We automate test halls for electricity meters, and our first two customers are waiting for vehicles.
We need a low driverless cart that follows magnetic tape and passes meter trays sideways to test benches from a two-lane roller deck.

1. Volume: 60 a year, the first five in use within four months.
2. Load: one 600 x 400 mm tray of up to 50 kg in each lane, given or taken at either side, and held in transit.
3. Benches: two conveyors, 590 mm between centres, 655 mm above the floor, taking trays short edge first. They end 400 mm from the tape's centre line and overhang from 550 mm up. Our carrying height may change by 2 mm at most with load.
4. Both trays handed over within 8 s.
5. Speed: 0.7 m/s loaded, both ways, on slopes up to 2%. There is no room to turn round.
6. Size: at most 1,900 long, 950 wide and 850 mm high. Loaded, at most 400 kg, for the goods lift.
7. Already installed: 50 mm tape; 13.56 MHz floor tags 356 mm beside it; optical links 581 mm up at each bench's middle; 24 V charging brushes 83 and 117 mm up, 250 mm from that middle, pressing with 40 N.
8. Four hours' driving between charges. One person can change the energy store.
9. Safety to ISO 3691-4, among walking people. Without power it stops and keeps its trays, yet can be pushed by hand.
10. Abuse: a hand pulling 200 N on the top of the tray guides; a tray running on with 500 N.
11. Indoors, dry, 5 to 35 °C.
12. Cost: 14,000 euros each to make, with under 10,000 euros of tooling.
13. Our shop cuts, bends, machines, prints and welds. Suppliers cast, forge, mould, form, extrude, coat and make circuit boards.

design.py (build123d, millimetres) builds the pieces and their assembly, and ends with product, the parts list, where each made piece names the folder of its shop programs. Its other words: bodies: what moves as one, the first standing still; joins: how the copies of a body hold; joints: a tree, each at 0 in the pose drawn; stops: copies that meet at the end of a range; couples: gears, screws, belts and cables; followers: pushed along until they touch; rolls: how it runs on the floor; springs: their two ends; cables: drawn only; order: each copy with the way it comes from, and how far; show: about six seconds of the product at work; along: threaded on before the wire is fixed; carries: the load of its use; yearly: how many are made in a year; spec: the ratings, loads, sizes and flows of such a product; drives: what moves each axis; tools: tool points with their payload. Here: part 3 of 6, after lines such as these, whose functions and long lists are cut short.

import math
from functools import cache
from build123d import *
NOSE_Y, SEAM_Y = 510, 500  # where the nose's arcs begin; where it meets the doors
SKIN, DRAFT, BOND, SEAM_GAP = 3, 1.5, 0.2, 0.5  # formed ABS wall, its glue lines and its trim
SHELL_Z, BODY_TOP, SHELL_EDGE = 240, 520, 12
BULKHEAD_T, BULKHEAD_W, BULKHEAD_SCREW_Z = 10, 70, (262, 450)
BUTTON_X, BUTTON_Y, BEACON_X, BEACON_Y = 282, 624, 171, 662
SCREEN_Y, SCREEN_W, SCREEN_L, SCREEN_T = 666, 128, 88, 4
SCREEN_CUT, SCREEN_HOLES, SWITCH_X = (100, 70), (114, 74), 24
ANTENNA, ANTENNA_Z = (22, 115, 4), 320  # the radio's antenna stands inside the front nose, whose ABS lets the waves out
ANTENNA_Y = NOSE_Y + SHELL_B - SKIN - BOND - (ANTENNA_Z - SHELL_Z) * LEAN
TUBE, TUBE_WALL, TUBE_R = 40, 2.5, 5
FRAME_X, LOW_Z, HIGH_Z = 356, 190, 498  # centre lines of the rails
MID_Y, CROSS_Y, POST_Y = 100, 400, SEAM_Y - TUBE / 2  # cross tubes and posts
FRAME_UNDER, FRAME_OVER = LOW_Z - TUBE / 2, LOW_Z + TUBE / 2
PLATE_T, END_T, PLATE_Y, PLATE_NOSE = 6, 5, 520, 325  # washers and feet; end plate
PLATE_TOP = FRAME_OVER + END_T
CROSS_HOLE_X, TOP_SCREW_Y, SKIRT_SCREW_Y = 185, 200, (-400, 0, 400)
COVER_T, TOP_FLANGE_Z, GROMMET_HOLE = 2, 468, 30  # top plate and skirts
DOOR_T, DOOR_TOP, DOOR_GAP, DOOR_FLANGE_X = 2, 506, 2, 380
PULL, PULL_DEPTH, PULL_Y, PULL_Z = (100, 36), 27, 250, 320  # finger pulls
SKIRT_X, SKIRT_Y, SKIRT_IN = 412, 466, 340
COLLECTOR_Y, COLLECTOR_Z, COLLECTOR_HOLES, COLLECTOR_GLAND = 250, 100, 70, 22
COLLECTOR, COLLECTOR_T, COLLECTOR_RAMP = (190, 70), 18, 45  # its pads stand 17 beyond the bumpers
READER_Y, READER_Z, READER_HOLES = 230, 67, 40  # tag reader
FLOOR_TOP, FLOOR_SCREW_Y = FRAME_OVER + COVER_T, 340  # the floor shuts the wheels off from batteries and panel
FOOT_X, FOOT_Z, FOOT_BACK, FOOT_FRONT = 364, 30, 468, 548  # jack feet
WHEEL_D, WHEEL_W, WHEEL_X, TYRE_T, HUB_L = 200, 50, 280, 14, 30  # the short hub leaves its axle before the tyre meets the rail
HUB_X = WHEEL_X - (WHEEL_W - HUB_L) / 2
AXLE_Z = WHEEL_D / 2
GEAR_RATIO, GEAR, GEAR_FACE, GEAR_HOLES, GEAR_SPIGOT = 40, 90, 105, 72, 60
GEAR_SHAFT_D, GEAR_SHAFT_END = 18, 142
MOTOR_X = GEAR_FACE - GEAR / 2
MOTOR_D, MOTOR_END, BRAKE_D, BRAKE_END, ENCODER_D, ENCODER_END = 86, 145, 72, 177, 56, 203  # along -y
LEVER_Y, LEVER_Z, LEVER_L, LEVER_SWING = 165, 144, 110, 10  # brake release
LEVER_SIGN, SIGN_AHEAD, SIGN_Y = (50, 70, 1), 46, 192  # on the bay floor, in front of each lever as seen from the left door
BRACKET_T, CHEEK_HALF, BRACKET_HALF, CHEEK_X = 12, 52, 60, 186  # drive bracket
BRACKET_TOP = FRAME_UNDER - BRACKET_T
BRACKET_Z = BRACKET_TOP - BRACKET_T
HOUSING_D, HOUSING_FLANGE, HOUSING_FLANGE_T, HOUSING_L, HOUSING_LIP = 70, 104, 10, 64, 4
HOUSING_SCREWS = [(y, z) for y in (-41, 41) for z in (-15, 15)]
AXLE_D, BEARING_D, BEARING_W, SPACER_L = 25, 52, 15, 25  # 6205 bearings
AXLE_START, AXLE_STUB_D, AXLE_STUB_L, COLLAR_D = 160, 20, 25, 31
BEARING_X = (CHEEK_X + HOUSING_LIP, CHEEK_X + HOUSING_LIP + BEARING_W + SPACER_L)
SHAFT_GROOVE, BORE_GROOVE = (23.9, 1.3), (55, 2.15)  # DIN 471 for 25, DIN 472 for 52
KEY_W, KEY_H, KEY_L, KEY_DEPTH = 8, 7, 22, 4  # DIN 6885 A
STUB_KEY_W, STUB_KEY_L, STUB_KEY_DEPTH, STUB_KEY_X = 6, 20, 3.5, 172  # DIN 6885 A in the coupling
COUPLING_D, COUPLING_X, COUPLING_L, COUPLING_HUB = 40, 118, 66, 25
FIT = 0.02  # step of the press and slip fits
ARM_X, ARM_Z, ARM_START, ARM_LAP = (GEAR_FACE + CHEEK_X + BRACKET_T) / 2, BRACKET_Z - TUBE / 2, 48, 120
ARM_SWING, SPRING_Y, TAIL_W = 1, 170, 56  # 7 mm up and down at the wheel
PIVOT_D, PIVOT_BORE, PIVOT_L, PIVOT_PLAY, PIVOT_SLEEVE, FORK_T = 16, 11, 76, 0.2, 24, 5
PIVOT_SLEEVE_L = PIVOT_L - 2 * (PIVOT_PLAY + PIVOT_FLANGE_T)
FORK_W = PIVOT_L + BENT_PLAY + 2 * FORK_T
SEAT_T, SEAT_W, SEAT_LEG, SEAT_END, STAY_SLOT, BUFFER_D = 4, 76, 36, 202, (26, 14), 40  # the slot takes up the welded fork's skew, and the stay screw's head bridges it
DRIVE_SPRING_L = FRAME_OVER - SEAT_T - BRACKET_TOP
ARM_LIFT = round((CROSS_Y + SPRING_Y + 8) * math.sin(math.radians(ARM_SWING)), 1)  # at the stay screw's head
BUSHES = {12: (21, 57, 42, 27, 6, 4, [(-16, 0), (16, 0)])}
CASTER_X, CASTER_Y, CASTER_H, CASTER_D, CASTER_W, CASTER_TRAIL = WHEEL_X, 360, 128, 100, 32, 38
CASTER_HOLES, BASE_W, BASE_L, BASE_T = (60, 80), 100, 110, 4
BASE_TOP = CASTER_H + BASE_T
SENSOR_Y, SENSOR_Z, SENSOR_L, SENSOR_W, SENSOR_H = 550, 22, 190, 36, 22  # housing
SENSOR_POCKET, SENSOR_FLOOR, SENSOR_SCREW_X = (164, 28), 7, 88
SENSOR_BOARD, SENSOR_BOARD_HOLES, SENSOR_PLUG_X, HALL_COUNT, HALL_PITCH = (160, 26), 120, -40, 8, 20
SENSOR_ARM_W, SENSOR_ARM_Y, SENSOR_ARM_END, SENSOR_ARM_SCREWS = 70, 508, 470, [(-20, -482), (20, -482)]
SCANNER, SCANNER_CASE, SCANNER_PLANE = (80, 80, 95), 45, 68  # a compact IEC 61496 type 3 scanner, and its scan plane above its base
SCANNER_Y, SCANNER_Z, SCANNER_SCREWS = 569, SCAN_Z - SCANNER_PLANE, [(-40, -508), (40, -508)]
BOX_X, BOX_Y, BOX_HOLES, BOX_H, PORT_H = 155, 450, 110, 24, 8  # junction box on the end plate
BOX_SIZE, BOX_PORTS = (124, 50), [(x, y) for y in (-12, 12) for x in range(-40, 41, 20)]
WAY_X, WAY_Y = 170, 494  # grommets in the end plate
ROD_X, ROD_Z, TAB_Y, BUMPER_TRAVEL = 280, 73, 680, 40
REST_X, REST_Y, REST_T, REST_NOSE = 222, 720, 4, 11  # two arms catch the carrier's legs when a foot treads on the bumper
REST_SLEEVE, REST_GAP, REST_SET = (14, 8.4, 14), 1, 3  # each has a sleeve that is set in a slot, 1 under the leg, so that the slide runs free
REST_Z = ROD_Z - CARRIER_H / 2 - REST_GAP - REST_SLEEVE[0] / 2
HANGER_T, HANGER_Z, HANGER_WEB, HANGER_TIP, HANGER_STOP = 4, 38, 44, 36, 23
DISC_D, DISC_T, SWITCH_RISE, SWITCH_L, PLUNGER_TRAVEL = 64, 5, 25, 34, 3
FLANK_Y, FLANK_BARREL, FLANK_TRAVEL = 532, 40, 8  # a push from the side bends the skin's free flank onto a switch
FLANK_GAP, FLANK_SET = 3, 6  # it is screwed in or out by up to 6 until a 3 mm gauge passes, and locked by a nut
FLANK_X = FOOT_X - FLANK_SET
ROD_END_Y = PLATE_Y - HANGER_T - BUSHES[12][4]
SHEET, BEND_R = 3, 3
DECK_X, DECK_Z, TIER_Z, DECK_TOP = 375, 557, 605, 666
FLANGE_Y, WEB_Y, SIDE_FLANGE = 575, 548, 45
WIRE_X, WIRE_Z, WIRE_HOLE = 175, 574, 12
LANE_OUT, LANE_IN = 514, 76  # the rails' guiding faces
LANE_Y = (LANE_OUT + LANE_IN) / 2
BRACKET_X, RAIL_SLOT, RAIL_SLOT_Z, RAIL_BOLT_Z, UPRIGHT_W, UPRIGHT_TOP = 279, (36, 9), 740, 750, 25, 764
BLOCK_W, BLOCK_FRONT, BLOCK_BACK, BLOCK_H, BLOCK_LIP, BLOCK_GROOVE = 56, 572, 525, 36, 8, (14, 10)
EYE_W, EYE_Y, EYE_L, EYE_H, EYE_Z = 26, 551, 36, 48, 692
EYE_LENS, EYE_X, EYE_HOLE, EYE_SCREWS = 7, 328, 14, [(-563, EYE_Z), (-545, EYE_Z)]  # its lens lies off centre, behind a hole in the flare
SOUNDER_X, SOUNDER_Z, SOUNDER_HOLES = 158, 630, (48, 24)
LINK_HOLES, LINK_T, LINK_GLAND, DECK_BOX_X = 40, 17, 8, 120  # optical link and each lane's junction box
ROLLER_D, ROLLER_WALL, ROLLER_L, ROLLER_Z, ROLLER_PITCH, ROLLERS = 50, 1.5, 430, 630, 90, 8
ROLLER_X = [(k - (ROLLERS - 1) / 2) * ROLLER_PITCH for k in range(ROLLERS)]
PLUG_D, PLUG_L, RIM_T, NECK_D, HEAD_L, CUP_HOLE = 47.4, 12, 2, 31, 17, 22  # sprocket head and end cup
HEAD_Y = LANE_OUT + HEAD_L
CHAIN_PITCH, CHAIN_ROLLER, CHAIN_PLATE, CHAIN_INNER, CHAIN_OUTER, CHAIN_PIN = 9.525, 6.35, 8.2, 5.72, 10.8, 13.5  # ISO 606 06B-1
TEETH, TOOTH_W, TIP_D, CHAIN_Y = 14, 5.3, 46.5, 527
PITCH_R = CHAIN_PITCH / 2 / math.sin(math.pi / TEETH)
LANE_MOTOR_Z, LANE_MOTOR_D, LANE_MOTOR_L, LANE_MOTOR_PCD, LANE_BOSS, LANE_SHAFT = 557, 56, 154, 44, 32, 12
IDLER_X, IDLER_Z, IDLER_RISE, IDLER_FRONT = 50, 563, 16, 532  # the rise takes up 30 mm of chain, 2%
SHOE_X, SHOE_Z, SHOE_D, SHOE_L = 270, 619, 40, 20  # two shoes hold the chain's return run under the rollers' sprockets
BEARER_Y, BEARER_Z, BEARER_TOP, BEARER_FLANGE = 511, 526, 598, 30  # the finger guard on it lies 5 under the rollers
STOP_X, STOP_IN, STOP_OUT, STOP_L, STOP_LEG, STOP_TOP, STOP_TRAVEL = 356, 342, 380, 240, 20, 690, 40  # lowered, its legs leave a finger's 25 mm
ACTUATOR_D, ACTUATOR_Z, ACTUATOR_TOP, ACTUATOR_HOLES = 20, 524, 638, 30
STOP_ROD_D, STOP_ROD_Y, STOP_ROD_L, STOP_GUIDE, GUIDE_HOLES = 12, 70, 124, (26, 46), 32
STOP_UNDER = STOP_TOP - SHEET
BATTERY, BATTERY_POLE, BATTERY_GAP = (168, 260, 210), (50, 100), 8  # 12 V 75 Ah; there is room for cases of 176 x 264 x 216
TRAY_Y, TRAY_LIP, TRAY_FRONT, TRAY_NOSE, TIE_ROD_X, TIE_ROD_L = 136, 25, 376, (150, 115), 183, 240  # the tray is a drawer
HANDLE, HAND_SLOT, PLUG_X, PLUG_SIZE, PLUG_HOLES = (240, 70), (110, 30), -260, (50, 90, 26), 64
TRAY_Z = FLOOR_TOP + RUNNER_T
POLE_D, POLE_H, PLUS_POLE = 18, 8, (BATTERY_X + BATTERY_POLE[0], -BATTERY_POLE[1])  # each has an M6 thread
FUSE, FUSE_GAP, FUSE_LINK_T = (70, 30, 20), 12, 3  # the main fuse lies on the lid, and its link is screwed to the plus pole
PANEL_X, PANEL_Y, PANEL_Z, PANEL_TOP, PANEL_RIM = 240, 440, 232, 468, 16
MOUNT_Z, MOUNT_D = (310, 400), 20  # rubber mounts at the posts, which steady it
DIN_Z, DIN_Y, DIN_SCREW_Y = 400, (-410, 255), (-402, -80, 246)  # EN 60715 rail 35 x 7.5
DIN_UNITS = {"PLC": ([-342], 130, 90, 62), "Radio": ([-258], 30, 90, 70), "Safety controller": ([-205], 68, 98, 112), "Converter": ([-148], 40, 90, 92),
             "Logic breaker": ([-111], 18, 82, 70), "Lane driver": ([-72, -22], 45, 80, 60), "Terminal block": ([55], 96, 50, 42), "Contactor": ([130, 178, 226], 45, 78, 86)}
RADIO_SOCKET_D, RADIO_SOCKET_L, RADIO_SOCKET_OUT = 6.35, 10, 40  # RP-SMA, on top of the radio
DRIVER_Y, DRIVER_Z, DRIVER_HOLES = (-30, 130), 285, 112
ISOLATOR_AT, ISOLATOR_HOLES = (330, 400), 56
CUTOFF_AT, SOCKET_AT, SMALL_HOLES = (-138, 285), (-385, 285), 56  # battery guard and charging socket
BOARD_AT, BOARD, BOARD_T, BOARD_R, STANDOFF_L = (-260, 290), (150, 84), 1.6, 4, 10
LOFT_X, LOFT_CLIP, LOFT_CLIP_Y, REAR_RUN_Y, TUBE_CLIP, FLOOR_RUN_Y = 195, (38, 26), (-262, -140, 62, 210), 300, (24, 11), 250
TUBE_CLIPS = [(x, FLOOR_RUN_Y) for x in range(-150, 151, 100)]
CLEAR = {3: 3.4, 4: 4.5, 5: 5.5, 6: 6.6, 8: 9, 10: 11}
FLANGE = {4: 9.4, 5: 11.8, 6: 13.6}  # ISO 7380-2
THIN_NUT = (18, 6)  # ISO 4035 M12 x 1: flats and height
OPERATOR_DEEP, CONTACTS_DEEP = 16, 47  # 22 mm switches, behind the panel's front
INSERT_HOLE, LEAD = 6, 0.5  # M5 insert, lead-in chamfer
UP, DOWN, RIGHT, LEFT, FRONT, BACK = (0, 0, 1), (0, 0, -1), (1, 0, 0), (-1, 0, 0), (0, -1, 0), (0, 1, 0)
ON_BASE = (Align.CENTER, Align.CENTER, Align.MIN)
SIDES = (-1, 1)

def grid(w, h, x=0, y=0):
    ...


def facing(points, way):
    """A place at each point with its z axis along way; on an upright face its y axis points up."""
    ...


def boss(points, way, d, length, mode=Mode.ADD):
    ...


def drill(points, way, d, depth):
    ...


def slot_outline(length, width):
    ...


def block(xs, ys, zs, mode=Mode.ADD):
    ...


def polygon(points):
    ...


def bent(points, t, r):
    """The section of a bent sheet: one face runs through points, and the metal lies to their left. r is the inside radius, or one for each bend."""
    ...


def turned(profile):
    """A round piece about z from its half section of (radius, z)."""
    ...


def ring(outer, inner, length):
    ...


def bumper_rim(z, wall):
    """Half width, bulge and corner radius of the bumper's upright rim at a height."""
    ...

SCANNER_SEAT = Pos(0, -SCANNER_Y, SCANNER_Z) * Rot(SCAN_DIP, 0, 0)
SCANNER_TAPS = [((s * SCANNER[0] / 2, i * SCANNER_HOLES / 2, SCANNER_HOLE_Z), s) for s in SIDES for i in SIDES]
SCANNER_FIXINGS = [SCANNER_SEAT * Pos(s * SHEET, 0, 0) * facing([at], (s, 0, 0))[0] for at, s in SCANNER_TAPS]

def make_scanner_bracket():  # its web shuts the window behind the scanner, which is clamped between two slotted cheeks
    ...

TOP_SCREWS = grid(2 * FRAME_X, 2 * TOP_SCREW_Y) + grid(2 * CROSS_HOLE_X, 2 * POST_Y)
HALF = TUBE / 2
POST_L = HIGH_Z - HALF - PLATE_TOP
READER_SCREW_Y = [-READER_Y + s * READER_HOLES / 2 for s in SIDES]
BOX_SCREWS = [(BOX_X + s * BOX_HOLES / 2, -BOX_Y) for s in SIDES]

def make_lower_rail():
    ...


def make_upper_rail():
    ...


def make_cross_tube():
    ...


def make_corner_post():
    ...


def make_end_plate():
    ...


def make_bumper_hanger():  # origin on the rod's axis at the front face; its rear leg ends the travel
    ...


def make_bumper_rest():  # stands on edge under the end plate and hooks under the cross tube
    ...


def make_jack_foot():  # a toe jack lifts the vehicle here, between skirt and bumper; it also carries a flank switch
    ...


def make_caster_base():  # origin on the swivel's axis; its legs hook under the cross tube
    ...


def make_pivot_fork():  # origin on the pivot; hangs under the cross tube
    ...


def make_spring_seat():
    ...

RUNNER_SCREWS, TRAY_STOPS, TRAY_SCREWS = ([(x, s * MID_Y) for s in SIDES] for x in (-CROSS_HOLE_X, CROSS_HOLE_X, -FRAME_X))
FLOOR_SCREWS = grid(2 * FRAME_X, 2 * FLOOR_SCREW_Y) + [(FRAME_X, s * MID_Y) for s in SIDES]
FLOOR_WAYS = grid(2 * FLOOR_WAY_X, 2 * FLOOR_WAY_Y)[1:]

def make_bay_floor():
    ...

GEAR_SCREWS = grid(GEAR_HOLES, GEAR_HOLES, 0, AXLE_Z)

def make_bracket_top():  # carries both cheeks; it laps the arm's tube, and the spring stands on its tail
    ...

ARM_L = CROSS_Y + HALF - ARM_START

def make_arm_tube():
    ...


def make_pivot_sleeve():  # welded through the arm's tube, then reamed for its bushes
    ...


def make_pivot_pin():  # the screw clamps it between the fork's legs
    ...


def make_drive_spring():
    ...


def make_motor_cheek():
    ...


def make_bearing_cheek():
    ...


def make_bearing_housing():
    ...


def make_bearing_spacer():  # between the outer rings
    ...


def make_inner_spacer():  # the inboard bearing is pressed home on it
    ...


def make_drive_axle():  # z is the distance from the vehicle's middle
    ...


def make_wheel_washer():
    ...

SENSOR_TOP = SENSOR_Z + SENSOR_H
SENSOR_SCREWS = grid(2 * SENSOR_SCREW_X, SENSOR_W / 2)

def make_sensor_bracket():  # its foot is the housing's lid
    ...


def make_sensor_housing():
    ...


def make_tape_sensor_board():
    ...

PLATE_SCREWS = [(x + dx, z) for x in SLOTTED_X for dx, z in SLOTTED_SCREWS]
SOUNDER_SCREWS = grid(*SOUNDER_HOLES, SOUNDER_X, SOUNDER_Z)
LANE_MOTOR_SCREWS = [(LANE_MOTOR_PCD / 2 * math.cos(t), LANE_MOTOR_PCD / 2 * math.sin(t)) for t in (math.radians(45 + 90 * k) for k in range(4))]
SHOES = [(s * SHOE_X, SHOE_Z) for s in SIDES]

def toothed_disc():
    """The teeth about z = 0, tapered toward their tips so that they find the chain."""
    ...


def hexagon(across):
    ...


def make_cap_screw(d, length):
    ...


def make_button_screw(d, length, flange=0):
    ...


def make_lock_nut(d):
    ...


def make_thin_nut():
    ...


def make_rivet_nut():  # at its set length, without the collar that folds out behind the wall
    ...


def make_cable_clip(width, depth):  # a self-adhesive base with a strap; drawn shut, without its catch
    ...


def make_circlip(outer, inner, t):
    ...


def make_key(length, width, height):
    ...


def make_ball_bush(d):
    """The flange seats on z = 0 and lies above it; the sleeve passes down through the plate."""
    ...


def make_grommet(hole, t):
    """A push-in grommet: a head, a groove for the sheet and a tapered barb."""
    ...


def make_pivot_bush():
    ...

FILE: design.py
def make_door_pull():  # a snap-in recessed pull with a barb on each long wall
    long, wide = (v - 0.4 for v in PULL)
    with BuildPart() as pull:
        extrude(slot_outline(long + 10, wide + 10), amount=2)
        extrude(slot_outline(long, wide), amount=-PULL_DEPTH)
        with BuildSketch(Plane.YZ):
            add(polygon([(-wide / 2 - 0.7, -DOOR_T), (-wide / 2, -DOOR_T - 4), (wide / 2, -DOOR_T - 4), (wide / 2 + 0.7, -DOOR_T)]))
        extrude(amount=10, both=True)
        extrude(Plane.XY.offset(2) * slot_outline(long - 3, wide - 3), amount=-PULL_DEPTH - 0.5, mode=Mode.SUBTRACT)
    return pull.part


def make_door_latch():
    """A quarter-turn stud; its cross bar lies locked across the slots."""
    grip = DOOR_T + COVER_T
    with BuildPart() as latch:
        boss([(0, 0, 0)], UP, 26, 4)
        fillet(latch.edges().sort_by(Axis.Z)[-1], 2)
        block((-8, 8), (-1, 1), (2, 4), Mode.SUBTRACT)
        boss([(0, 0, 0)], DOWN, 8, grip + 4)
        block((-8.5, 8.5), (-2.5, 2.5), (-grip - 4, -grip))
    return latch.part


# ---------------------------------------------------------------- bought drives
ROTOR_D, ROTOR_SHAFT, ROTOR_NOSE = 44, 10, GEAR_SHAFT_D / 2 + 0.5


def on_motor(y):
    return [(MOTOR_X, -y, AXLE_Z)]


def make_gearhead():
    with BuildPart() as case:
        block((GEAR_FACE - GEAR, GEAR_FACE), (-GEAR / 2, GEAR / 2), (AXLE_Z - GEAR / 2, AXLE_Z + GEAR / 2))
        fillet(case.edges().filter_by(Axis.X), 5)
        boss([(GEAR_FACE, 0, AXLE_Z)], RIGHT, GEAR_SPIGOT - 2 * FIT, 4)
        drill([(GEAR_FACE - GEAR + 10, 0, AXLE_Z)], RIGHT, GEAR_SHAFT_D + 0.1, GEAR)
        drill(on_motor(0), FRONT, ROTOR_SHAFT + 0.1, GEAR)
        drill([(GEAR_FACE, y, z) for y, z in GEAR_SCREWS], LEFT, 8, 16)
    return case.part


def make_gearhead_shaft():
    with BuildPart() as shaft:
        boss([(GEAR_SHAFT_END, 0, AXLE_Z)], LEFT, GEAR_SHAFT_D, GEAR_SHAFT_END - GEAR_FACE + GEAR - 10.2)
        chamfer(shaft.edges().sort_by(Axis.X)[-1], LEAD)
        with BuildSketch(Plane.XY.offset(AXLE_Z + GEAR_SHAFT_D / 2 - STUB_KEY_DEPTH)):  # its key
            with Locations((GEAR_SHAFT_END - 2 - STUB_KEY_L / 2, 0)):
                SlotOverall(STUB_KEY_L, STUB_KEY_W)
        extrude(amount=STUB_KEY_W)
    return shaft.part


def make_motor_stator():
    with BuildPart() as stator:
        boss(on_motor(GEAR / 2), FRONT, MOTOR_D, MOTOR_END - GEAR / 2)
        for y in range(70, 130, 10):  # cooling ribs
            with Locations(*facing(on_motor(y), FRONT)):
                add(ring(MOTOR_D + 2, MOTOR_D - 6, 4), mode=Mode.SUBTRACT)
        drill(on_motor(GEAR / 2 + 15), FRONT, ROTOR_D + 1, MOTOR_END - GEAR / 2 - 30)
        boss([(MOTOR_X, 8 - MOTOR_END, AXLE_Z)], RIGHT, 14, MOTOR_D / 2 + 10)  # cable gland
        drill(on_motor(GEAR / 2), FRONT, ROTOR_SHAFT + 0.1, MOTOR_END)
    return stator.part


def make_motor_rotor():
    with BuildPart() as rotor:
        boss(on_motor(ROTOR_NOSE), FRONT, ROTOR_SHAFT, ENCODER_END - 6 - ROTOR_NOSE)
        boss(on_motor(GEAR / 2 + 15.2), FRONT, ROTOR_D, MOTOR_END - GEAR / 2 - 30.4)
        boss(on_motor(MOTOR_END + 4), FRONT, BRAKE_D - 16, 5)  # brake disc
        boss(on_motor(BRAKE_END + 8), FRONT, ENCODER_D - 16, 1)  # code disc
    return rotor.part


def make_motor_brake():
    with BuildPart() as brake:
        boss(on_motor(MOTOR_END), FRONT, BRAKE_D, BRAKE_END - MOTOR_END)
        block((MOTOR_X - 9, MOTOR_X + 9), (-LEVER_Y - 8, -LEVER_Y + 8), (AXLE_Z + BRAKE_D / 2 - 4, LEVER_Z + 7))  # the lever's fork
        block((MOTOR_X - 3.1, MOTOR_X + 3.1), (-LEVER_Y - 8, -LEVER_Y + 8), (LEVER_Z - 7, LEVER_Z + 7), Mode.SUBTRACT)
        boss([(MOTOR_X - 9, -LEVER_Y, LEVER_Z)], RIGHT, 5, 18)
        drill(on_motor(MOTOR_END), FRONT, ROTOR_SHAFT + 0.4, BRAKE_END)
        drill(on_motor(MOTOR_END + 3.8), FRONT, BRAKE_D - 14, 5.4)
    return brake.part


def make_release_lever():
    with BuildPart() as lever:
        boss([(MOTOR_X - 3, -LEVER_Y, LEVER_Z)], RIGHT, 12, 6)
        block((MOTOR_X - 3, MOTOR_X + 3), (-LEVER_Y - 4, -LEVER_Y + 4), (LEVER_Z, LEVER_Z + LEVER_L))
        with Locations((MOTOR_X, -LEVER_Y, LEVER_Z + LEVER_L)):
            Sphere(10)
        drill([(MOTOR_X - 3, -LEVER_Y, LEVER_Z)], RIGHT, 5.1, 6)
    return lever.part


def make_release_switch():  # on the lever's fork; it opens while the brake is released by hand
    with BuildPart() as switch:
        block((MOTOR_X + 9, MOTOR_X + 21), (-LEVER_Y - 8, -LEVER_Y + 8), (LEVER_Z - 6, LEVER_Z + 6))
    return switch.part


def make_motor_encoder():
    with BuildPart() as encoder:
        boss(on_motor(BRAKE_END), FRONT, ENCODER_D, ENCODER_END - BRAKE_END)
        fillet(encoder.edges().sort_by(Axis.Y)[0], 3)
        drill(on_motor(BRAKE_END), FRONT, ROTOR_SHAFT + 0.4, ENCODER_END - BRAKE_END - 4)
        drill(on_motor(BRAKE_END + 6), FRONT, ENCODER_D - 12, 5)
    return encoder.part


JAW_L = COUPLING_L - 2 * COUPLING_HUB


def coupling_sectors(start, width, step, z, length):
    for k in range(start, 360 + start, step):
        wedge = polygon([(0, 0), *((COUPLING_D * math.cos(math.radians(t)), COUPLING_D * math.sin(math.radians(t))) for t in (k, k + width))])
        extrude(Plane.XY.offset(z) * wedge, amount=length, dir=UP, mode=Mode.SUBTRACT)


def make_coupling_hub(bore):
    with BuildPart() as hub:
        add(ring(COUPLING_D, bore, COUPLING_HUB + JAW_L - 2))
        drill([(0, 0, COUPLING_HUB)], UP, AXLE_STUB_D + 2, JAW_L)
        coupling_sectors(20, 80, 120, COUPLING_HUB, JAW_L)
        block((-STUB_KEY_W / 2 - FIT, STUB_KEY_W / 2 + FIT), (0, bore / 2 + STUB_KEY_W - STUB_KEY_DEPTH + 0.3), (0, COUPLING_HUB), Mode.SUBTRACT)
        block((-COUPLING_D, 0), (-0.75, 0.75), (0, COUPLING_HUB), Mode.SUBTRACT)  # slit, and the clamp screw across it
        boss([(-14.5, -6, COUPLING_HUB / 2)], BACK, 5, 12)
        drill([(-14.5, 6, COUPLING_HUB / 2)], BACK, 4, COUPLING_D)
    return hub.part


def make_coupling_spider():
    with BuildPart() as spider:
        add(ring(COUPLING_D, AXLE_STUB_D - 4, JAW_L))
        for k in range(6):
            with BuildSketch(Plane.XY.rotated((0, 0, 60 * k))):
                add(polygon([(0, 0), *((COUPLING_D * math.cos(math.radians(t)), COUPLING_D * math.sin(math.radians(t))) for t in (-20, 20))]))
                Circle(AXLE_STUB_D / 2 + 1, mode=Mode.SUBTRACT)
            extrude(amount=JAW_L, dir=UP, mode=Mode.SUBTRACT)
    return spider.part


def make_wheel_centre():  # its hub is flush with the inner face
    rim, w, hub = WHEEL_D / 2 - TYRE_T, WHEEL_W / 2, HUB_L - WHEEL_W / 2
    with BuildPart() as centre:
        add(turned([(AXLE_D / 2, hub), (rim - 10, hub), (rim - 7, w), (rim, w), (rim, -w), (rim - 7, -w), (rim - 10, -5), (28, -5), (25, -w), (AXLE_D / 2, -w)]))
        block((-KEY_W / 2 - FIT, KEY_W / 2 + FIT), (0, AXLE_D / 2 + KEY_H - KEY_DEPTH + 0.3), (-w, w), Mode.SUBTRACT)
        with PolarLocations(52, 6):
            Hole(12)
    return centre.part


def make_wheel_tyre():
    with BuildPart() as tyre:
        Cylinder(WHEEL_D / 2, WHEEL_W)
        fillet(tyre.edges().filter_by(GeomType.CIRCLE), 4)
        Hole(WHEEL_D / 2 - TYRE_T)
    return tyre.part


CASTER_AXLE = (0, CASTER_TRAIL, CASTER_D / 2 - CASTER_H)


def make_caster_plate():
    with BuildPart() as plate:
        with BuildSketch():
            RectangleRounded(85, 100, 7.5)
        extrude(amount=-3)
        drill([(x, y, 0) for x, y in grid(*CASTER_HOLES)], DOWN, CLEAR[8], 3)
        add(turned([(0, -3), (23, -3), (29, -7.8), (6, -7.8), (6, -15.7), (9, -15.7), (6, -18.7), (0, -18.7)]))  # upper race and king pin
    return plate.part


def make_caster_fork():
    with BuildPart() as fork:
        with BuildSketch(Plane.XZ):
            add(bent([(22.5, -CASTER_H), (22.5, -13), (-22.5, -13), (-22.5, -CASTER_H)], 2.5, 3.5))
        extrude(amount=CASTER_D, both=True)
        with BuildSketch(Plane.YZ):
            with Locations(CASTER_AXLE[1:]):
                Circle(13)
            with Locations((0, -17)):
                Rectangle(64, 10)
            make_hull()
        extrude(amount=CASTER_D, both=True, mode=Mode.INTERSECT)
        boss([(0, 0, -13)], UP, 60, 5)  # lower race
        drill([(0, 0, 0)], DOWN, 12.2, 20)
        boss([(-22.5, *CASTER_AXLE[1:])], RIGHT, 10, 45)
    return fork.part


def make_caster_wheel():
    with BuildPart() as wheel:
        boss([(-CASTER_W / 2, *CASTER_AXLE[1:])], RIGHT, CASTER_D, CASTER_W)
        fillet(wheel.edges().filter_by(GeomType.CIRCLE), 5)
        for s in SIDES:
            drill([(s * CASTER_W / 2, *CASTER_AXLE[1:])], (-s, 0, 0), 66, 9)
        boss([(-19.8, *CASTER_AXLE[1:])], RIGHT, 22, 39.6)
        drill([(-CASTER_W, *CASTER_AXLE[1:])], RIGHT, 10.2, 2 * CASTER_W)
    return wheel.part


def make_lane_motor():  # its face lies on z = 0, the shaft points up
    with BuildPart() as motor:
        boss([(0, 0, 0)], DOWN, LANE_MOTOR_D, 62)
        boss([(0, 0, 0)], DOWN, LANE_MOTOR_D - 4, LANE_MOTOR_L)
        boss([(0, 0, 0)], UP, LANE_BOSS, 4)
        drill([(0, 0, 4)], DOWN, LANE_SHAFT + 0.1, 24)
        drill([(x, y, 0) for x, y in LANE_MOTOR_SCREWS], DOWN, 5, 10)
    return motor.part


def make_lane_motor_shaft():
    with BuildPart() as shaft:
        boss([(0, 0, -19.8)], UP, LANE_SHAFT, 46)
        block((LANE_SHAFT / 2 - 1, LANE_SHAFT), (-LANE_SHAFT, LANE_SHAFT), (5, 30), Mode.SUBTRACT)
    return shaft.part


def make_drive_sprocket():
    with BuildPart() as sprocket:
        add(toothed_disc())
        boss([(0, 0, 0)], DOWN, 28, 13)
        Hole(LANE_SHAFT / 2 + FIT)
        drill([(0, 0, -8)], RIGHT, 5, 20)
    return sprocket.part


def make_idler_sprocket():
    with BuildPart() as idler:
        add(toothed_disc())
        Cylinder(14, 8)
        Hole(9.05)
    return idler.part


def make_idler_hub():
    front, back = IDLER_FRONT - CHAIN_Y, BEARER_Y - CHAIN_Y
    return turned([(4.1, back), (11, back), (11, -4.1), (9, -4.1), (9, 4.1), (11, 4.1), (11, front), (4.1, front)])


# The chain's wheels and shoes in its order, with the radius at which it passes each: negative where it bends backward
SHOE_R = (SHOE_D + CHAIN_PLATE) / 2
CHAIN_WHEELS = [((ROLLER_X[0], ROLLER_Z), PITCH_R), ((ROLLER_X[-1], ROLLER_Z), PITCH_R), (SHOES[1], SHOE_R), ((IDLER_X, IDLER_Z), -PITCH_R),
                ((0, LANE_MOTOR_Z), PITCH_R), ((-IDLER_X, IDLER_Z), -PITCH_R), (SHOES[0], SHOE_R)]


@cache
def chain_path(grow=0):
    runs = []
    for (p, s), (q, t) in zip(CHAIN_WHEELS, CHAIN_WHEELS[1:] + CHAIN_WHEELS[:1]):
        p, q = Vector(p), Vector(q)
        way = (q - p).normalized().rotate(Axis.Z, math.degrees(math.asin((t - s) / (q - p).length)))
        left = way.rotate(Axis.Z, 90)
        runs.append((p + left * (s + grow), q + left * (t + grow), way))
    with BuildLine() as path:
        for (a, b, way), (c, _, _) in zip(runs, runs[1:] + runs[:1]):
            Line(a, b)
            TangentArc(b, c, tangent=way)
    return path.wire()


@cache
def chain_pins():
    count = 2 * round(chain_path().length / CHAIN_PITCH / 2)
    return [chain_path() @ (k / count) for k in range(count)]


def in_mesh(x, z):
    """The turn that brings a sprocket's gap under the nearest pin."""
    near = min(chain_pins(), key=lambda p: (abs((p - Vector(x, z)).length - PITCH_R) > 1, (p - Vector(x, z)).length))
    return math.degrees(math.atan2(near.Y - z, near.X - x))


def make_lane_chain():  # its side plates are drawn as two bands
    with BuildPart() as chain:
        with BuildSketch(Plane.XY.offset(CHAIN_INNER / 2), Plane.XY.offset(-CHAIN_OUTER / 2)):
            add(Face(chain_path(CHAIN_PLATE / 2), [chain_path(-CHAIN_PLATE / 2)]))
        extrude(amount=(CHAIN_OUTER - CHAIN_INNER) / 2, dir=UP)
        with Locations(*chain_pins()):
            Cylinder(CHAIN_ROLLER / 2, CHAIN_PIN)
    return chain.part


PISTON_Z = ACTUATOR_TOP - 10


def make_stop_actuator():
    with BuildPart() as case:
        boss([(0, 0, ACTUATOR_Z)], UP, ACTUATOR_D, ACTUATOR_TOP - ACTUATOR_Z)
        block((-8, 8), (-ACTUATOR_HOLES / 2 - 5, ACTUATOR_HOLES / 2 + 5), (TIER_Z, TIER_Z + 4))
        drill([(0, s * ACTUATOR_HOLES / 2, TIER_Z) for s in SIDES], UP, CLEAR[3], 4)
        drill([(0, 0, PISTON_Z - STOP_TRAVEL)], UP, 14.1, STOP_TRAVEL + 6)
        drill([(0, 0, PISTON_Z)], UP, 8.1, 10)
    return case.part


def make_actuator_rod():
    with BuildPart() as rod:
        boss([(0, 0, PISTON_Z)], UP, 14, 6)
        boss([(0, 0, PISTON_Z)], UP, 8, STOP_UNDER - PISTON_Z)
        drill([(0, 0, STOP_UNDER)], DOWN, 4, 10)
    return rod.part


# ---------------------------------------------------------------- bought controls and sensors; each seats on z = 0
def case(w, l, h, r=3):
    with BuildPart() as box:
        with BuildSketch():
            RectangleRounded(w, l, r)
        extrude(amount=h)
    return box.part


def make_button_body():
    """A 22 mm operator: the collar and the threaded neck that goes through the panel."""
    with BuildPart() as body:
        boss([(0, 0, 0)], UP, 29.5, 9)
        boss([(0, 0, 0)], DOWN, 22, OPERATOR_DEEP)
        drill([(0, 0, 9)], DOWN, 16.2, 12)
    return body.part


def make_contacts(blocks):
    """Contact blocks on their coupling, which clips onto the operator's neck after the ring."""
    with BuildPart() as contacts:
        with Locations((0, 0, -OPERATOR_DEEP - 3)):
            Box(29.5, 29.5, 6)
        fillet(contacts.edges().filter_by(Axis.Z), 2)
        block((-5 * blocks, 5 * blocks), (-19, 19), (-CONTACTS_DEEP, -OPERATOR_DEEP - 6))
    return contacts.part


def make_stop_button_head():
    with BuildPart() as head:
        boss([(0, 0, 17)], UP, 40, 14)
        fillet(head.edges().sort_by(Axis.Z)[-1], 5)
        boss([(0, 0, 2)], UP, 16, 15)
    return head.part


def make_button_cap(key=False):
    with BuildPart() as cap:
        boss([(0, 0, 0)], UP, 16, 11)
        if key:
            block((-1.2, 1.2), (-10, 10), (11, 32))
    return cap.part


def make_beacon_base():
    with BuildPart() as base:
        boss([(0, 0, 0)], UP, 44, 12)
        boss([(0, 0, 0)], DOWN, 22, 24)
    return base.part


def make_beacon_lens():
    with BuildPart() as lens:
        boss([(0, 0, 12)], UP, 42, 39)
        fillet(lens.edges().sort_by(Axis.Z)[-1], 14)
    return lens.part


def make_touch_screen():
    with BuildPart() as screen:
        add(case(SCREEN_W, SCREEN_L, SCREEN_T, 5))
        block((-47, 47), (-27, 27), (SCREEN_T - 1, SCREEN_T), Mode.SUBTRACT)
        with Locations((0, 0, -32)):
            add(case(SCREEN_CUT[0] - 1, SCREEN_CUT[1] - 1, 32, 5))
        drill([(x, y, 0) for x, y in grid(*SCREEN_HOLES)], UP, CLEAR[4], SCREEN_T)
    return screen.part


def make_scanner():
    high = SCANNER[2]
    with BuildPart() as scanner:
        add(case(*SCANNER[:2], SCANNER_CASE, 12))
        add(turned([(0, SCANNER_CASE), (33, SCANNER_CASE), (30, high - 4), (26, high), (0, high)]))
        for at, s in SCANNER_TAPS:
            drill([at], (-s, 0, 0), 4, 10)
    return scanner.part


def make_limit_switch(barrel=HANGER_T + 2):
    with BuildPart() as switch:
        boss([(0, 0, 0)], DOWN, 12, barrel)
        extrude(hexagon(17), amount=4)
        boss([(0, 0, 0)], UP, 14, SWITCH_L)
        drill([(0, 0, 8)], DOWN, 5.1, barrel + 8)
    return switch.part


def make_switch_plunger():  # the disc holds it pressed until the bumper is hit
    with BuildPart() as plunger:
        boss([(0, 0, ROD_END_Y - PLATE_Y)], UP, 5, PLATE_Y - ROD_END_Y + 6)
    return plunger.part


def make_flank_plunger():  # its ball stands clear of the skin
    a, _, r = bumper_rim(ROD_Z + SWITCH_RISE, SKIN + FLANK_GAP + 2.5)
    ball = a - r + math.sqrt(r * r - (FLANK_Y - NOSE_Y) ** 2) - FLANK_X
    with BuildPart() as plunger:
        boss([(0, 0, -ball)], UP, 5, ball - FLANK_TRAVEL)
        with Locations((0, 0, -ball)):
            Sphere(2.5)
    return plunger.part


def make_junction_box():  # ten M12 ports
    with BuildPart() as box:
        add(case(*BOX_SIZE, BOX_H, 6))
        boss([(x, y, BOX_H) for x, y in BOX_PORTS], UP, 12, PORT_H)
        drill([(s * BOX_HOLES / 2, 0, 0) for s in SIDES], UP, CLEAR[4], BOX_H)
    return box.part


def make_tag_reader():
    with BuildPart() as reader:
        add(case(80, 80, 30, 8))
        drill([(0, s * READER_HOLES / 2, 0) for s in SIDES], UP, 4, 10)
    return reader.part


def make_collector_block():  # its insulating ramps lift the station's sprung brushes onto the pads; it is screwed on from behind
    long, wide = COLLECTOR
    with BuildPart() as collector:
        with BuildSketch(Plane.XZ):
            add(polygon([(-long / 2, 0), (long / 2, 0), (long / 2, 2), (long / 2 - COLLECTOR_RAMP, COLLECTOR_T), (COLLECTOR_RAMP - long / 2, COLLECTOR_T), (-long / 2, 2)]))
        extrude(amount=wide / 2, both=True)
        drill([(s * COLLECTOR_HOLES / 2, 0, 0) for s in SIDES], UP, 5, 13)
        boss([(0, 0, 0)], DOWN, COLLECTOR_GLAND, 24)
        with Locations(*ENDS):
            add(make_collector_pad(), mode=Mode.SUBTRACT)
    return collector.part


def make_collector_pad():  # its foot is moulded into the block
    with BuildPart() as pad:
        block((-45, 45), (6, 28), (COLLECTOR_T - 3, COLLECTOR_T - 2))
        block((-42, 42), (6, 28), (COLLECTOR_T - 2, COLLECTOR_T + 2))
        chamfer(pad.edges().group_by(Axis.Z)[-1].filter_by(Axis.Y), 1.5)
    return pad.part


def make_optical_link():
    with BuildPart() as link:
        add(case(LINK_HOLES + 12, 34, LINK_T))
        boss([(0, 0, 0)], DOWN, 8, LINK_GLAND)  # M8 socket
        drill([(s * LINK_HOLES / 2, 0, 0) for s in SIDES], UP, CLEAR[3], LINK_T)
        drill([(0, s * 8, LINK_T) for s in SIDES], DOWN, 10, 1)
    return link.part


def make_photocell():  # its lens looks toward +y; it is turned over for the other side
    with BuildPart() as eye:
        block((-EYE_W / 2, EYE_W / 2), (-EYE_Y - EYE_L / 2, -EYE_Y + EYE_L / 2), (-EYE_H / 2, EYE_H / 2))
        fillet(eye.edges().filter_by(Axis.Y), 2)
        drill([(EYE_LENS, -EYE_Y + EYE_L / 2, 0)], FRONT, 10, 1)
        drill([(-EYE_W / 2, y, 0) for y, _ in EYE_SCREWS], RIGHT, CLEAR[3], EYE_W)
    return eye.part


def make_sounder_case():
    with BuildPart() as sounder:
        add(case(58, 32, 2, 2))
        add(case(36, 32, 12, 2))
        drill([(x, y, 0) for x, y in grid(*SOUNDER_HOLES)], UP, CLEAR[3], 2)
        drill([(0, 0, 12)], DOWN, 18, 4)
    return sounder.part


def make_sounder_horn():
    return turned([(0, 8), (9, 8), (9, 13), (7, 13), (3, 10), (0, 10)])


def make_battery():
    with BuildPart() as battery:
        add(case(*BATTERY, 6))
        boss([(BATTERY_POLE[0], s * BATTERY_POLE[1], BATTERY[2]) for s in SIDES], UP, POLE_D, POLE_H)
        drill([(BATTERY_POLE[0], s * BATTERY_POLE[1], BATTERY[2] + POLE_H) for s in SIDES], DOWN, 6, 10)
    return battery.part


def make_battery_pad():  # between the cases, and between each case and its tie rod; it yields to their scatter
    with BuildPart() as pad:
        Box(BATTERY_GAP, BATTERY[1] - 60, TUBE, align=ON_BASE)
    return pad.part


def make_tray_liner():
    with BuildPart() as liner:
        block((10 - TRAY_NOSE[0], TRAY_NOSE[0] - 10), (BATTERY[1] / 2, TRAY_Y - COVER_T), (TRAY_Z + TRAY_LIP - 20, TRAY_Z + TRAY_LIP))
    return liner.part


def make_battery_plug():  # drawn mated with the vehicle's half
    with BuildPart() as plug:
        add(case(*PLUG_SIZE))
        add(case(PLUG_HOLES + 12, 20, 4))
        drill([(s * PLUG_HOLES / 2, 0, 0) for s in SIDES], UP, CLEAR[4], 4)
    return plug.part


def din_section(play):
    """EN 60715 top-hat rail, across and out from the panel."""
    half = [(13.5 + play, 0), (13.5 + play, 6.5 - play), (17.5 + play, 6.5 - play), (17.5 + play, 7.5)]
    return polygon(half + [(-x, z) for x, z in half[::-1]])


def make_din_rail():
    with BuildPart() as rail:
        with BuildSketch(Plane.YZ.offset(DIN_Y[0])):
            add(din_section(0))
            with Locations((0, 1)):
                Rectangle(25, 7, align=(Align.CENTER, Align.MIN), mode=Mode.SUBTRACT)
        extrude(amount=DIN_Y[1] - DIN_Y[0], dir=RIGHT)
        drill([(y, 0, 0) for y in DIN_SCREW_Y], UP, CLEAR[4], 1)
    return rail.part


def make_din_unit(name):
    """A device that clips on the rail, with a row of terminals above and below."""
    _, w, h, deep = DIN_UNITS[name]
    with BuildPart() as unit:
        block((-w / 2, w / 2), (-h / 2, h / 2), (3, deep - 18))
        block((-w / 2, w / 2), (14 - h / 2, h / 2 - 14), (3, deep))
        extrude(Plane.YZ * din_section(0.05), amount=w, both=True, mode=Mode.SUBTRACT)
        count = int(w // 10)
        drill([((k - (count - 1) / 2) * 9, s * (h / 2 - 7), deep - 18) for k in range(count) for s in SIDES], DOWN, 5, 4)
    return unit.part


def make_radio():
    with BuildPart() as radio:
        add(make_din_unit("Radio"))
        boss([(0, DIN_UNITS["Radio"][2] / 2, RADIO_SOCKET_OUT)], BACK, RADIO_SOCKET_D, RADIO_SOCKET_L)
    return radio.part


def make_antenna():  # origin on its adhesive face, at the end where its lead leaves
    with BuildPart() as antenna:
        with Locations((0, ANTENNA[1] / 2)):
            add(case(*ANTENNA))
    return antenna.part


def make_traction_driver():
    with BuildPart() as driver:
        add(case(DRIVER_HOLES + 12, 76, 4))
        add(case(DRIVER_HOLES - 14, 76, 36))
        for x in range(-40, 41, 10):  # fins
            block((x - 3, x + 3), (-38, 38), (28, 36), Mode.SUBTRACT)
        drill([(s * DRIVER_HOLES / 2, 0, 0) for s in SIDES], UP, CLEAR[4], 4)
    return driver.part


def make_fuse_holder():  # origin on the lid, under the pole
    with BuildPart() as holder:
        with Locations((-FUSE_GAP - FUSE[0] / 2, 0, 0)):
            add(case(*FUSE))
        block((-FUSE_GAP, 0), (-POLE_D / 2, POLE_D / 2), (POLE_H, POLE_H + FUSE_LINK_T))
        boss([(0, 0, POLE_H)], UP, POLE_D, FUSE_LINK_T)
        drill([(0, 0, POLE_H)], UP, CLEAR[6], FUSE_LINK_T)
    return holder.part


def make_small_device(socket=False):  # battery guard and charging socket
    with BuildPart() as device:
        add(case(SMALL_HOLES + 12, 50, 4))
        add(case(SMALL_HOLES - 14, 50, 48 if socket else 32))
        if socket:
            block((-17, 17), (-8, 8), (28, 48), Mode.SUBTRACT)
        drill([(s * SMALL_HOLES / 2, 0, 0) for s in SIDES], UP, CLEAR[4], 4)
    return device.part


def make_isolator():
    with BuildPart() as isolator:
        add(case(ISOLATOR_HOLES + 12, ISOLATOR_HOLES + 12, 4))
        boss([(0, 0, 0)], UP, 58, 50)
        block((-26, 26), (-6, 6), (50, 70))
        drill([(x, y, 0) for x, y in grid(ISOLATOR_HOLES, ISOLATOR_HOLES)], UP, CLEAR[4], 4)
    return isolator.part


# ---------------------------------------------------------------- places
ENDS = [Location(), Rot(0, 0, 180)]
NOSE = [Pos(0, -NOSE_Y, 0)]


def both(places):
    """The places at the near end or on the right, then the same after a half turn."""
    return [end * place for end in ENDS for place in places]


def flat(points, z, way=UP):
    return facing([(x, y, z) for x, y in points], way)


def on_face(points, y, way=FRONT):
    return facing([(x, y, z) for x, z in points], way)


def on_side(points, x, way=RIGHT):
    return facing([(x, y, z) for y, z in points], way)


def on_axle(*xs):
    return facing([(x, 0, AXLE_Z) for x in xs], RIGHT)


def bush_screws(d, places):
    *_, t, screw, holes = BUSHES[d]
    return [place * Pos(x, y, t - screw - 0.2) for place in places for x, y in holes]


def either_side(x, z):
    """Places on the left and on the right; the left one is turned over."""
    return [Pos(-x, 0, z) * Rot(0, 180, 0), Pos(x, 0, z)]


def copies(piece, places):
    return [place * piece for place in places]


CASTER_BASES = both([Pos(s * CASTER_X, -CASTER_Y, 0) for s in SIDES])
CASTERS = [Pos(base.position) * Pos(0, 0, CASTER_H) for base in CASTER_BASES]
CASTER_SCREWS = [p for s in SIDES for p in grid(*CASTER_HOLES, s * CASTER_X, -CASTER_Y)]
PIVOT, STAY = [(CROSS_Y, ARM_Z)], [(ARM_X, -SPRING_Y)]
RODS = [(s * ROD_X, ROD_Z) for s in SIDES]
BUTTONS = [(s * BUTTON_X, -BUTTON_Y) for s in SIDES]
BEACONS = [(s * BEACON_X, -BEACON_Y) for s in SIDES]
STOPS = [(s * STOP_X, -LANE_Y) for s in SIDES]
STOP_RODS = [(x, y + s * STOP_ROD_Y) for x, y in STOPS for s in SIDES]
GUIDE_SCREWS = [(x, y + s * GUIDE_HOLES / 2) for x, y in STOP_RODS for s in SIDES]
SPINDLES = [(x, ROLLER_Z) for x in ROLLER_X]
IDLERS = [(s * IDLER_X, IDLER_Z) for s in SIDES]
LANE_MOTOR = [(0, LANE_MOTOR_Z)]
CUP_Y = ROLLER_L + RIM_T - LANE_OUT
BULKHEAD_SCREWS = [(s * FRAME_X, z) for s in SIDES for z in BULKHEAD_SCREW_Z]
RAIL_BOLTS = [(s * BRACKET_X, RAIL_BOLT_Z) for s in SIDES]
MOUNTS = [(FRAME_X, z) for z in MOUNT_Z]

EYE_CENTRE = BRACKET_X + (BLOCK_W + EYE_W) / 2
LEGEND_T = 1
ANTENNA_SEAT = Pos(0, -ANTENNA_Y, ANTENNA_Z) * Rot(-DRAFT, 0, 0) * facing([(0, 0, 0)], BACK)[0]

if __name__ == "__main__":
    flanks = [place for s in SIDES for place in on_side([(-FLANK_Y, ROD_Z + SWITCH_RISE)], s * FLANK_X, (-s, 0, 0))]
    on_rests = lambda x, out=1: both([place for s in SIDES for place in on_side([(-REST_Y, REST_Z)], s * x, (s * out, 0, 0))])
    bumper_bushes = on_face(RODS, HANGER_T - PLATE_Y, BACK)
    small_bearings = [place for pair in zip(on_face(SPINDLES, -HEAD_Y, BACK), on_face(SPINDLES, CUP_Y)) for place in pair]
    in_chain = lambda wheels, y: [on_face([w], y)[0] * Rot(0, 0, in_mesh(*w)) for w in wheels]
    on_rail = lambda name: copies(make_din_unit(name), on_side([(y, DIN_Z) for y in DIN_UNITS[name][0]], PANEL_X))
    far_switches = flat([(s * SWITCH_X, SCREEN_Y) for s in SIDES], BODY_TOP + COVER_T)
    collector = on_side([(COLLECTOR_Y, COLLECTOR_Z)], SKIRT_X)
    sounder = on_face([(SOUNDER_X, SOUNDER_Z)], -WEB_Y)
    cap, button, flanged = make_cap_screw, make_button_screw, make_button_screw(6, 12, FLANGE[6])
    panel_nut, rivet_nut = ring(29, 22, 6), make_rivet_nut()
    mounts = on_face(MOUNTS, TUBE - SEAM_Y, BACK) + on_face(MOUNTS, SEAM_Y - TUBE)
    skirt_screws = lambda z: both(flat([(FRAME_X, y) for y in SKIRT_SCREW_Y], z, DOWN))
    reader_screws = lambda x: on_side([(-y, LOW_Z) for y in READER_SCREW_Y], x)
    under_top = BODY_TOP - COVER_T
    plate_screws, sounder_screws = (sorted(screws, key=lambda p: -p[1]) for screws in (PLATE_SCREWS, SOUNDER_SCREWS))

    assembly = Compound(children=[
        *copies(make_lower_rail(), both([Pos(FRAME_X, 0, LOW_Z)])),  # Lower rail
        *copies(make_cross_tube(), both([Pos(0, -MID_Y, LOW_Z), Pos(0, -CROSS_Y, LOW_Z), Pos(0, -POST_Y, HIGH_Z)])),  # Cross tube
        *copies(make_end_plate(), ENDS),  # End plate
        *copies(make_corner_post(), both(flat([(s * FRAME_X, -POST_Y) for s in SIDES], PLATE_TOP + POST_L / 2))),  # Corner post
        *copies(make_upper_rail(), both([Pos(FRAME_X, 0, HIGH_Z)])),  # Upper rail
        *copies(make_caster_base(), CASTER_BASES),  # Caster base
        *copies(make_pivot_fork(), both([Pos(ARM_X, CROSS_Y, ARM_Z)])),  # Pivot fork
        *copies(make_spring_seat(), ENDS),  # Spring seat
        *copies(make_jack_foot(), both([Pos(s * (FOOT_X + PLATE_T / 2), 0, 0) for s in SIDES])),  # Jack foot
        *copies(make_bumper_hanger(), both([Pos(x, -PLATE_Y, z) for x, z in RODS])),  # Bumper hanger
        *copies(make_bumper_rest(), both([Pos(s * REST_X, 0, 0) for s in SIDES])),  # Bumper rest
        *copies(rivet_nut, skirt_screws(FRAME_UNDER)),  # Skirt rivet nut
        *copies(rivet_nut, reader_screws(HALF - FRAME_X)),  # Reader rivet nut
        *copies(rivet_nut, flat(RUNNER_SCREWS + TRAY_STOPS + TRAY_SCREWS, FRAME_OVER)),  # Tray rivet nut
        *copies(rivet_nut, flat(FLOOR_SCREWS, FRAME_OVER)),  # Floor rivet nut
        *copies(rivet_nut, flat(TOP_SCREWS, under_top)),  # Top rivet nut
        *copies(rivet_nut, mounts),  # Mount rivet nut
        *copies(make_grommet(GROMMET_HOLE, END_T), both(flat([(s * WAY_X, -WAY_Y) for s in SIDES], PLATE_TOP))),  # Plate grommet
        Location() * make_bay_floor(),  # Bay floor-1
        *copies(button(6, 16, FLANGE[6]), flat(FLOOR_SCREWS, FLOOR_TOP)),  # Floor screw
        *copies(make_grommet(GROMMET_HOLE, COVER_T), flat(FLOOR_WAYS, FLOOR_TOP)),  # Floor grommet
        *copies(make_cable_clip(*TUBE_CLIP), [p * Rot(0, 0, 90) for p in flat(TUBE_CLIPS, FLOOR_TOP)]),  # Tube clip
        *copies(case(*LEVER_SIGN), flat([(s * MOTOR_X - SIGN_AHEAD, -s * SIGN_Y) for s in SIDES], FLOOR_TOP)),  # Lever sign

        *copies(make_bracket_top(), ENDS),  # Bracket top
        *copies(make_motor_cheek(), both(facing([(GEAR_FACE + BRACKET_T, 0, AXLE_Z)], LEFT))),  # Motor cheek
        *copies(make_bearing_cheek(), both(on_axle(CHEEK_X))),  # Bearing cheek
        *copies(make_arm_tube(), both([Pos(ARM_X, ARM_START + ARM_L / 2, ARM_Z)])),  # Arm tube
        *copies(make_pivot_sleeve(), both(on_side(PIVOT, ARM_X - PIVOT_SLEEVE_L / 2))),  # Pivot sleeve
        *copies(make_pivot_bush(), both([on_side(PIVOT, ARM_X + s * PIVOT_SLEEVE_L / 2, (s, 0, 0))[0] for s in SIDES])),  # Pivot bush
        *copies(make_pivot_pin(), both(on_side(PIVOT, ARM_X - PIVOT_L / 2))),  # Pivot pin
        *copies(cap(10, 100), both(on_side(PIVOT, ARM_X - FORK_W / 2, LEFT))),  # Pivot screw
        *copies(make_lock_nut(10), both(on_side(PIVOT, ARM_X + FORK_W / 2))),  # Pivot nut
        *copies(make_drive_spring(), both(flat(STAY, BRACKET_TOP))),  # Drive spring
        *copies(ring(BUFFER_D, 9.6, DRIVE_SPRING_L - ARM_LIFT), both(flat(STAY, BRACKET_TOP))),  # Drive buffer
        *copies(cap(10, 90), both(flat(STAY, FRAME_OVER + ARM_LIFT))),  # Stay screw
        *copies(make_lock_nut(10), both(flat(STAY, BRACKET_Z, DOWN))),  # Stay nut
        *copies(make_gearhead(), ENDS),  # Gearhead
        *copies(make_gearhead_shaft(), ENDS),  # Gearhead shaft
        *copies(make_motor_stator(), ENDS),  # Motor stator
        *copies(make_motor_rotor(), ENDS),  # Motor rotor
        *copies(make_motor_brake(), ENDS),  # Motor brake
        *copies(make_release_lever(), ENDS),  # Release lever
        *copies(make_release_switch(), ENDS),  # Release switch
        *copies(make_motor_encoder(), ENDS),  # Motor encoder
        *copies(cap(8, 25), both(on_side(GEAR_SCREWS, GEAR_FACE + BRACKET_T))),  # Gearhead screw
        *copies(make_coupling_hub(GEAR_SHAFT_D), both(on_axle(COUPLING_X))),  # Motor hub
        *copies(make_coupling_spider(), both(on_axle(COUPLING_X + COUPLING_HUB))),  # Coupling spider
        *copies(make_coupling_hub(AXLE_STUB_D), both(facing([(COUPLING_X + COUPLING_L, 0, AXLE_Z)], LEFT))),  # Axle hub
        *copies(make_bearing_housing(), both(on_axle(CHEEK_X))),  # Bearing housing
        *copies(cap(8, 20), both(on_side([(y, AXLE_Z + z) for y, z in HOUSING_SCREWS], CHEEK_X + BRACKET_T + HOUSING_FLANGE_T))),  # Housing screw
        *copies(ring(BEARING_D, 33.8, BEARING_W), both(on_axle(*BEARING_X))),  # Axle bearing outer ring
        *copies(ring(33.6, AXLE_D, BEARING_W), both(on_axle(*BEARING_X))),  # Axle bearing inner ring
        *copies(make_bearing_spacer(), both(on_axle(BEARING_X[0] + BEARING_W))),  # Bearing spacer
        *copies(make_inner_spacer(), both(on_axle(BEARING_X[0] + BEARING_W))),  # Inner spacer
        *copies(make_circlip(BORE_GROOVE[0], 46, 2), both(on_axle(BEARING_X[1] + BEARING_W))),  # Bore circlip
        *copies(make_drive_axle(), both(on_axle(0))),  # Drive axle
        *copies(make_circlip(30, SHAFT_GROOVE[0], 1.2), both(on_axle(BEARING_X[0] - 1.2))),  # Shaft circlip
        *copies(make_key(STUB_KEY_L, STUB_KEY_W, STUB_KEY_W), both([Pos(STUB_KEY_X, 0, AXLE_Z + AXLE_STUB_D / 2 - STUB_KEY_DEPTH)])),  # Coupling key
        *copies(make_key(KEY_L, KEY_W, KEY_H), both([Pos(HUB_X, 0, AXLE_Z + AXLE_D / 2 - KEY_DEPTH)])),  # Wheel key
        *copies(make_wheel_centre(), both(on_axle(WHEEL_X))),  # Wheel centre
        *copies(make_wheel_tyre(), both(on_axle(WHEEL_X))),  # Wheel tyre
        *copies(make_wheel_washer(), both(on_axle(HUB_X + HUB_L / 2))),  # Wheel washer
        *copies(cap(10, 25), both(on_axle(HUB_X + HUB_L / 2 + PLATE_T))),  # Wheel screw

        *copies(make_caster_plate(), CASTERS),  # Caster plate
        *copies(make_caster_fork(), CASTERS),  # Caster fork
        *copies(make_caster_wheel(), CASTERS),  # Caster wheel
        *copies(button(8, 20), both(flat(CASTER_SCREWS, CASTER_H - 3, DOWN))),  # Caster screw
        *copies(make_lock_nut(8), both(flat(CASTER_SCREWS, BASE_TOP))),  # Caster nut
        *copies(make_sensor_bracket(), ENDS),  # Sensor bracket
        *copies(button(5, 10), both(flat(SENSOR_ARM_SCREWS, FRAME_OVER - SHEET, DOWN))),  # Sensor bracket screw
        *copies(make_sensor_housing(), both([Pos(0, -SENSOR_Y, SENSOR_Z)])),  # Sensor housing
        *copies(make_tape_sensor_board(), both([Pos(0, -SENSOR_Y, SENSOR_Z + SENSOR_FLOOR)])),  # Tape sensor board
        *copies(button(3, 8), both(flat([(s * SENSOR_BOARD_HOLES / 2, -SENSOR_Y) for s in SIDES], SENSOR_Z + SENSOR_FLOOR + BOARD_T))),  # Sensor board screw
        *copies(button(4, 12), both(flat([(x, y - SENSOR_Y) for x, y in SENSOR_SCREWS], SENSOR_TOP + SHEET))),  # Sensor lid screw
        *copies(make_grommet(WIRE_HOLE, SHEET), both([Pos(SENSOR_PLUG_X, -SENSOR_Y, SENSOR_TOP + SHEET)])),  # Sensor grommet
        *copies(make_scanner_bracket(), ENDS),  # Scanner bracket
        *copies(button(5, 10), both(flat(SCANNER_SCREWS, PLATE_TOP + SHEET))),  # Scanner bracket screw
        *copies(make_scanner(), both([SCANNER_SEAT])),  # Scanner
        *copies(button(4, 10, FLANGE[4]), both(SCANNER_FIXINGS)),  # Scanner screw
        *copies(make_junction_box(), both([Pos(BOX_X, -BOX_Y, PLATE_TOP)]) + both(flat([(DECK_BOX_X, 0)], DECK_TOP))),  # Junction box
        *copies(cap(4, 30), both(flat(BOX_SCREWS, PLATE_TOP + BOX_H))),  # Junction box screw

        *copies(make_ball_bush(12), both(bumper_bushes)),  # Bumper bush
        *copies(cap(4, 6), both(bush_screws(12, bumper_bushes))),  # Bumper bush screw
        *copies(make_limit_switch(), both(on_face([(x, z + SWITCH_RISE) for x, z in RODS], -PLATE_Y))),  # Bumper switch
        *copies(make_switch_plunger(), both(on_face([(x, z + SWITCH_RISE) for x, z in RODS], -PLATE_Y))),  # Switch plunger
        *copies(make_limit_switch(FLANK_BARREL), both(flanks)),  # Flank switch
        *copies(make_flank_plunger(), both(flanks)),  # Flank plunger
        *copies(make_thin_nut(), both([place * Pos(0, 0, -FLANK_SET - PLATE_T - THIN_NUT[1]) for place in flanks])),  # Flank nut
        *copies(ring(*REST_SLEEVE), on_rests(REST_X + REST_T / 2)),  # Rest sleeve
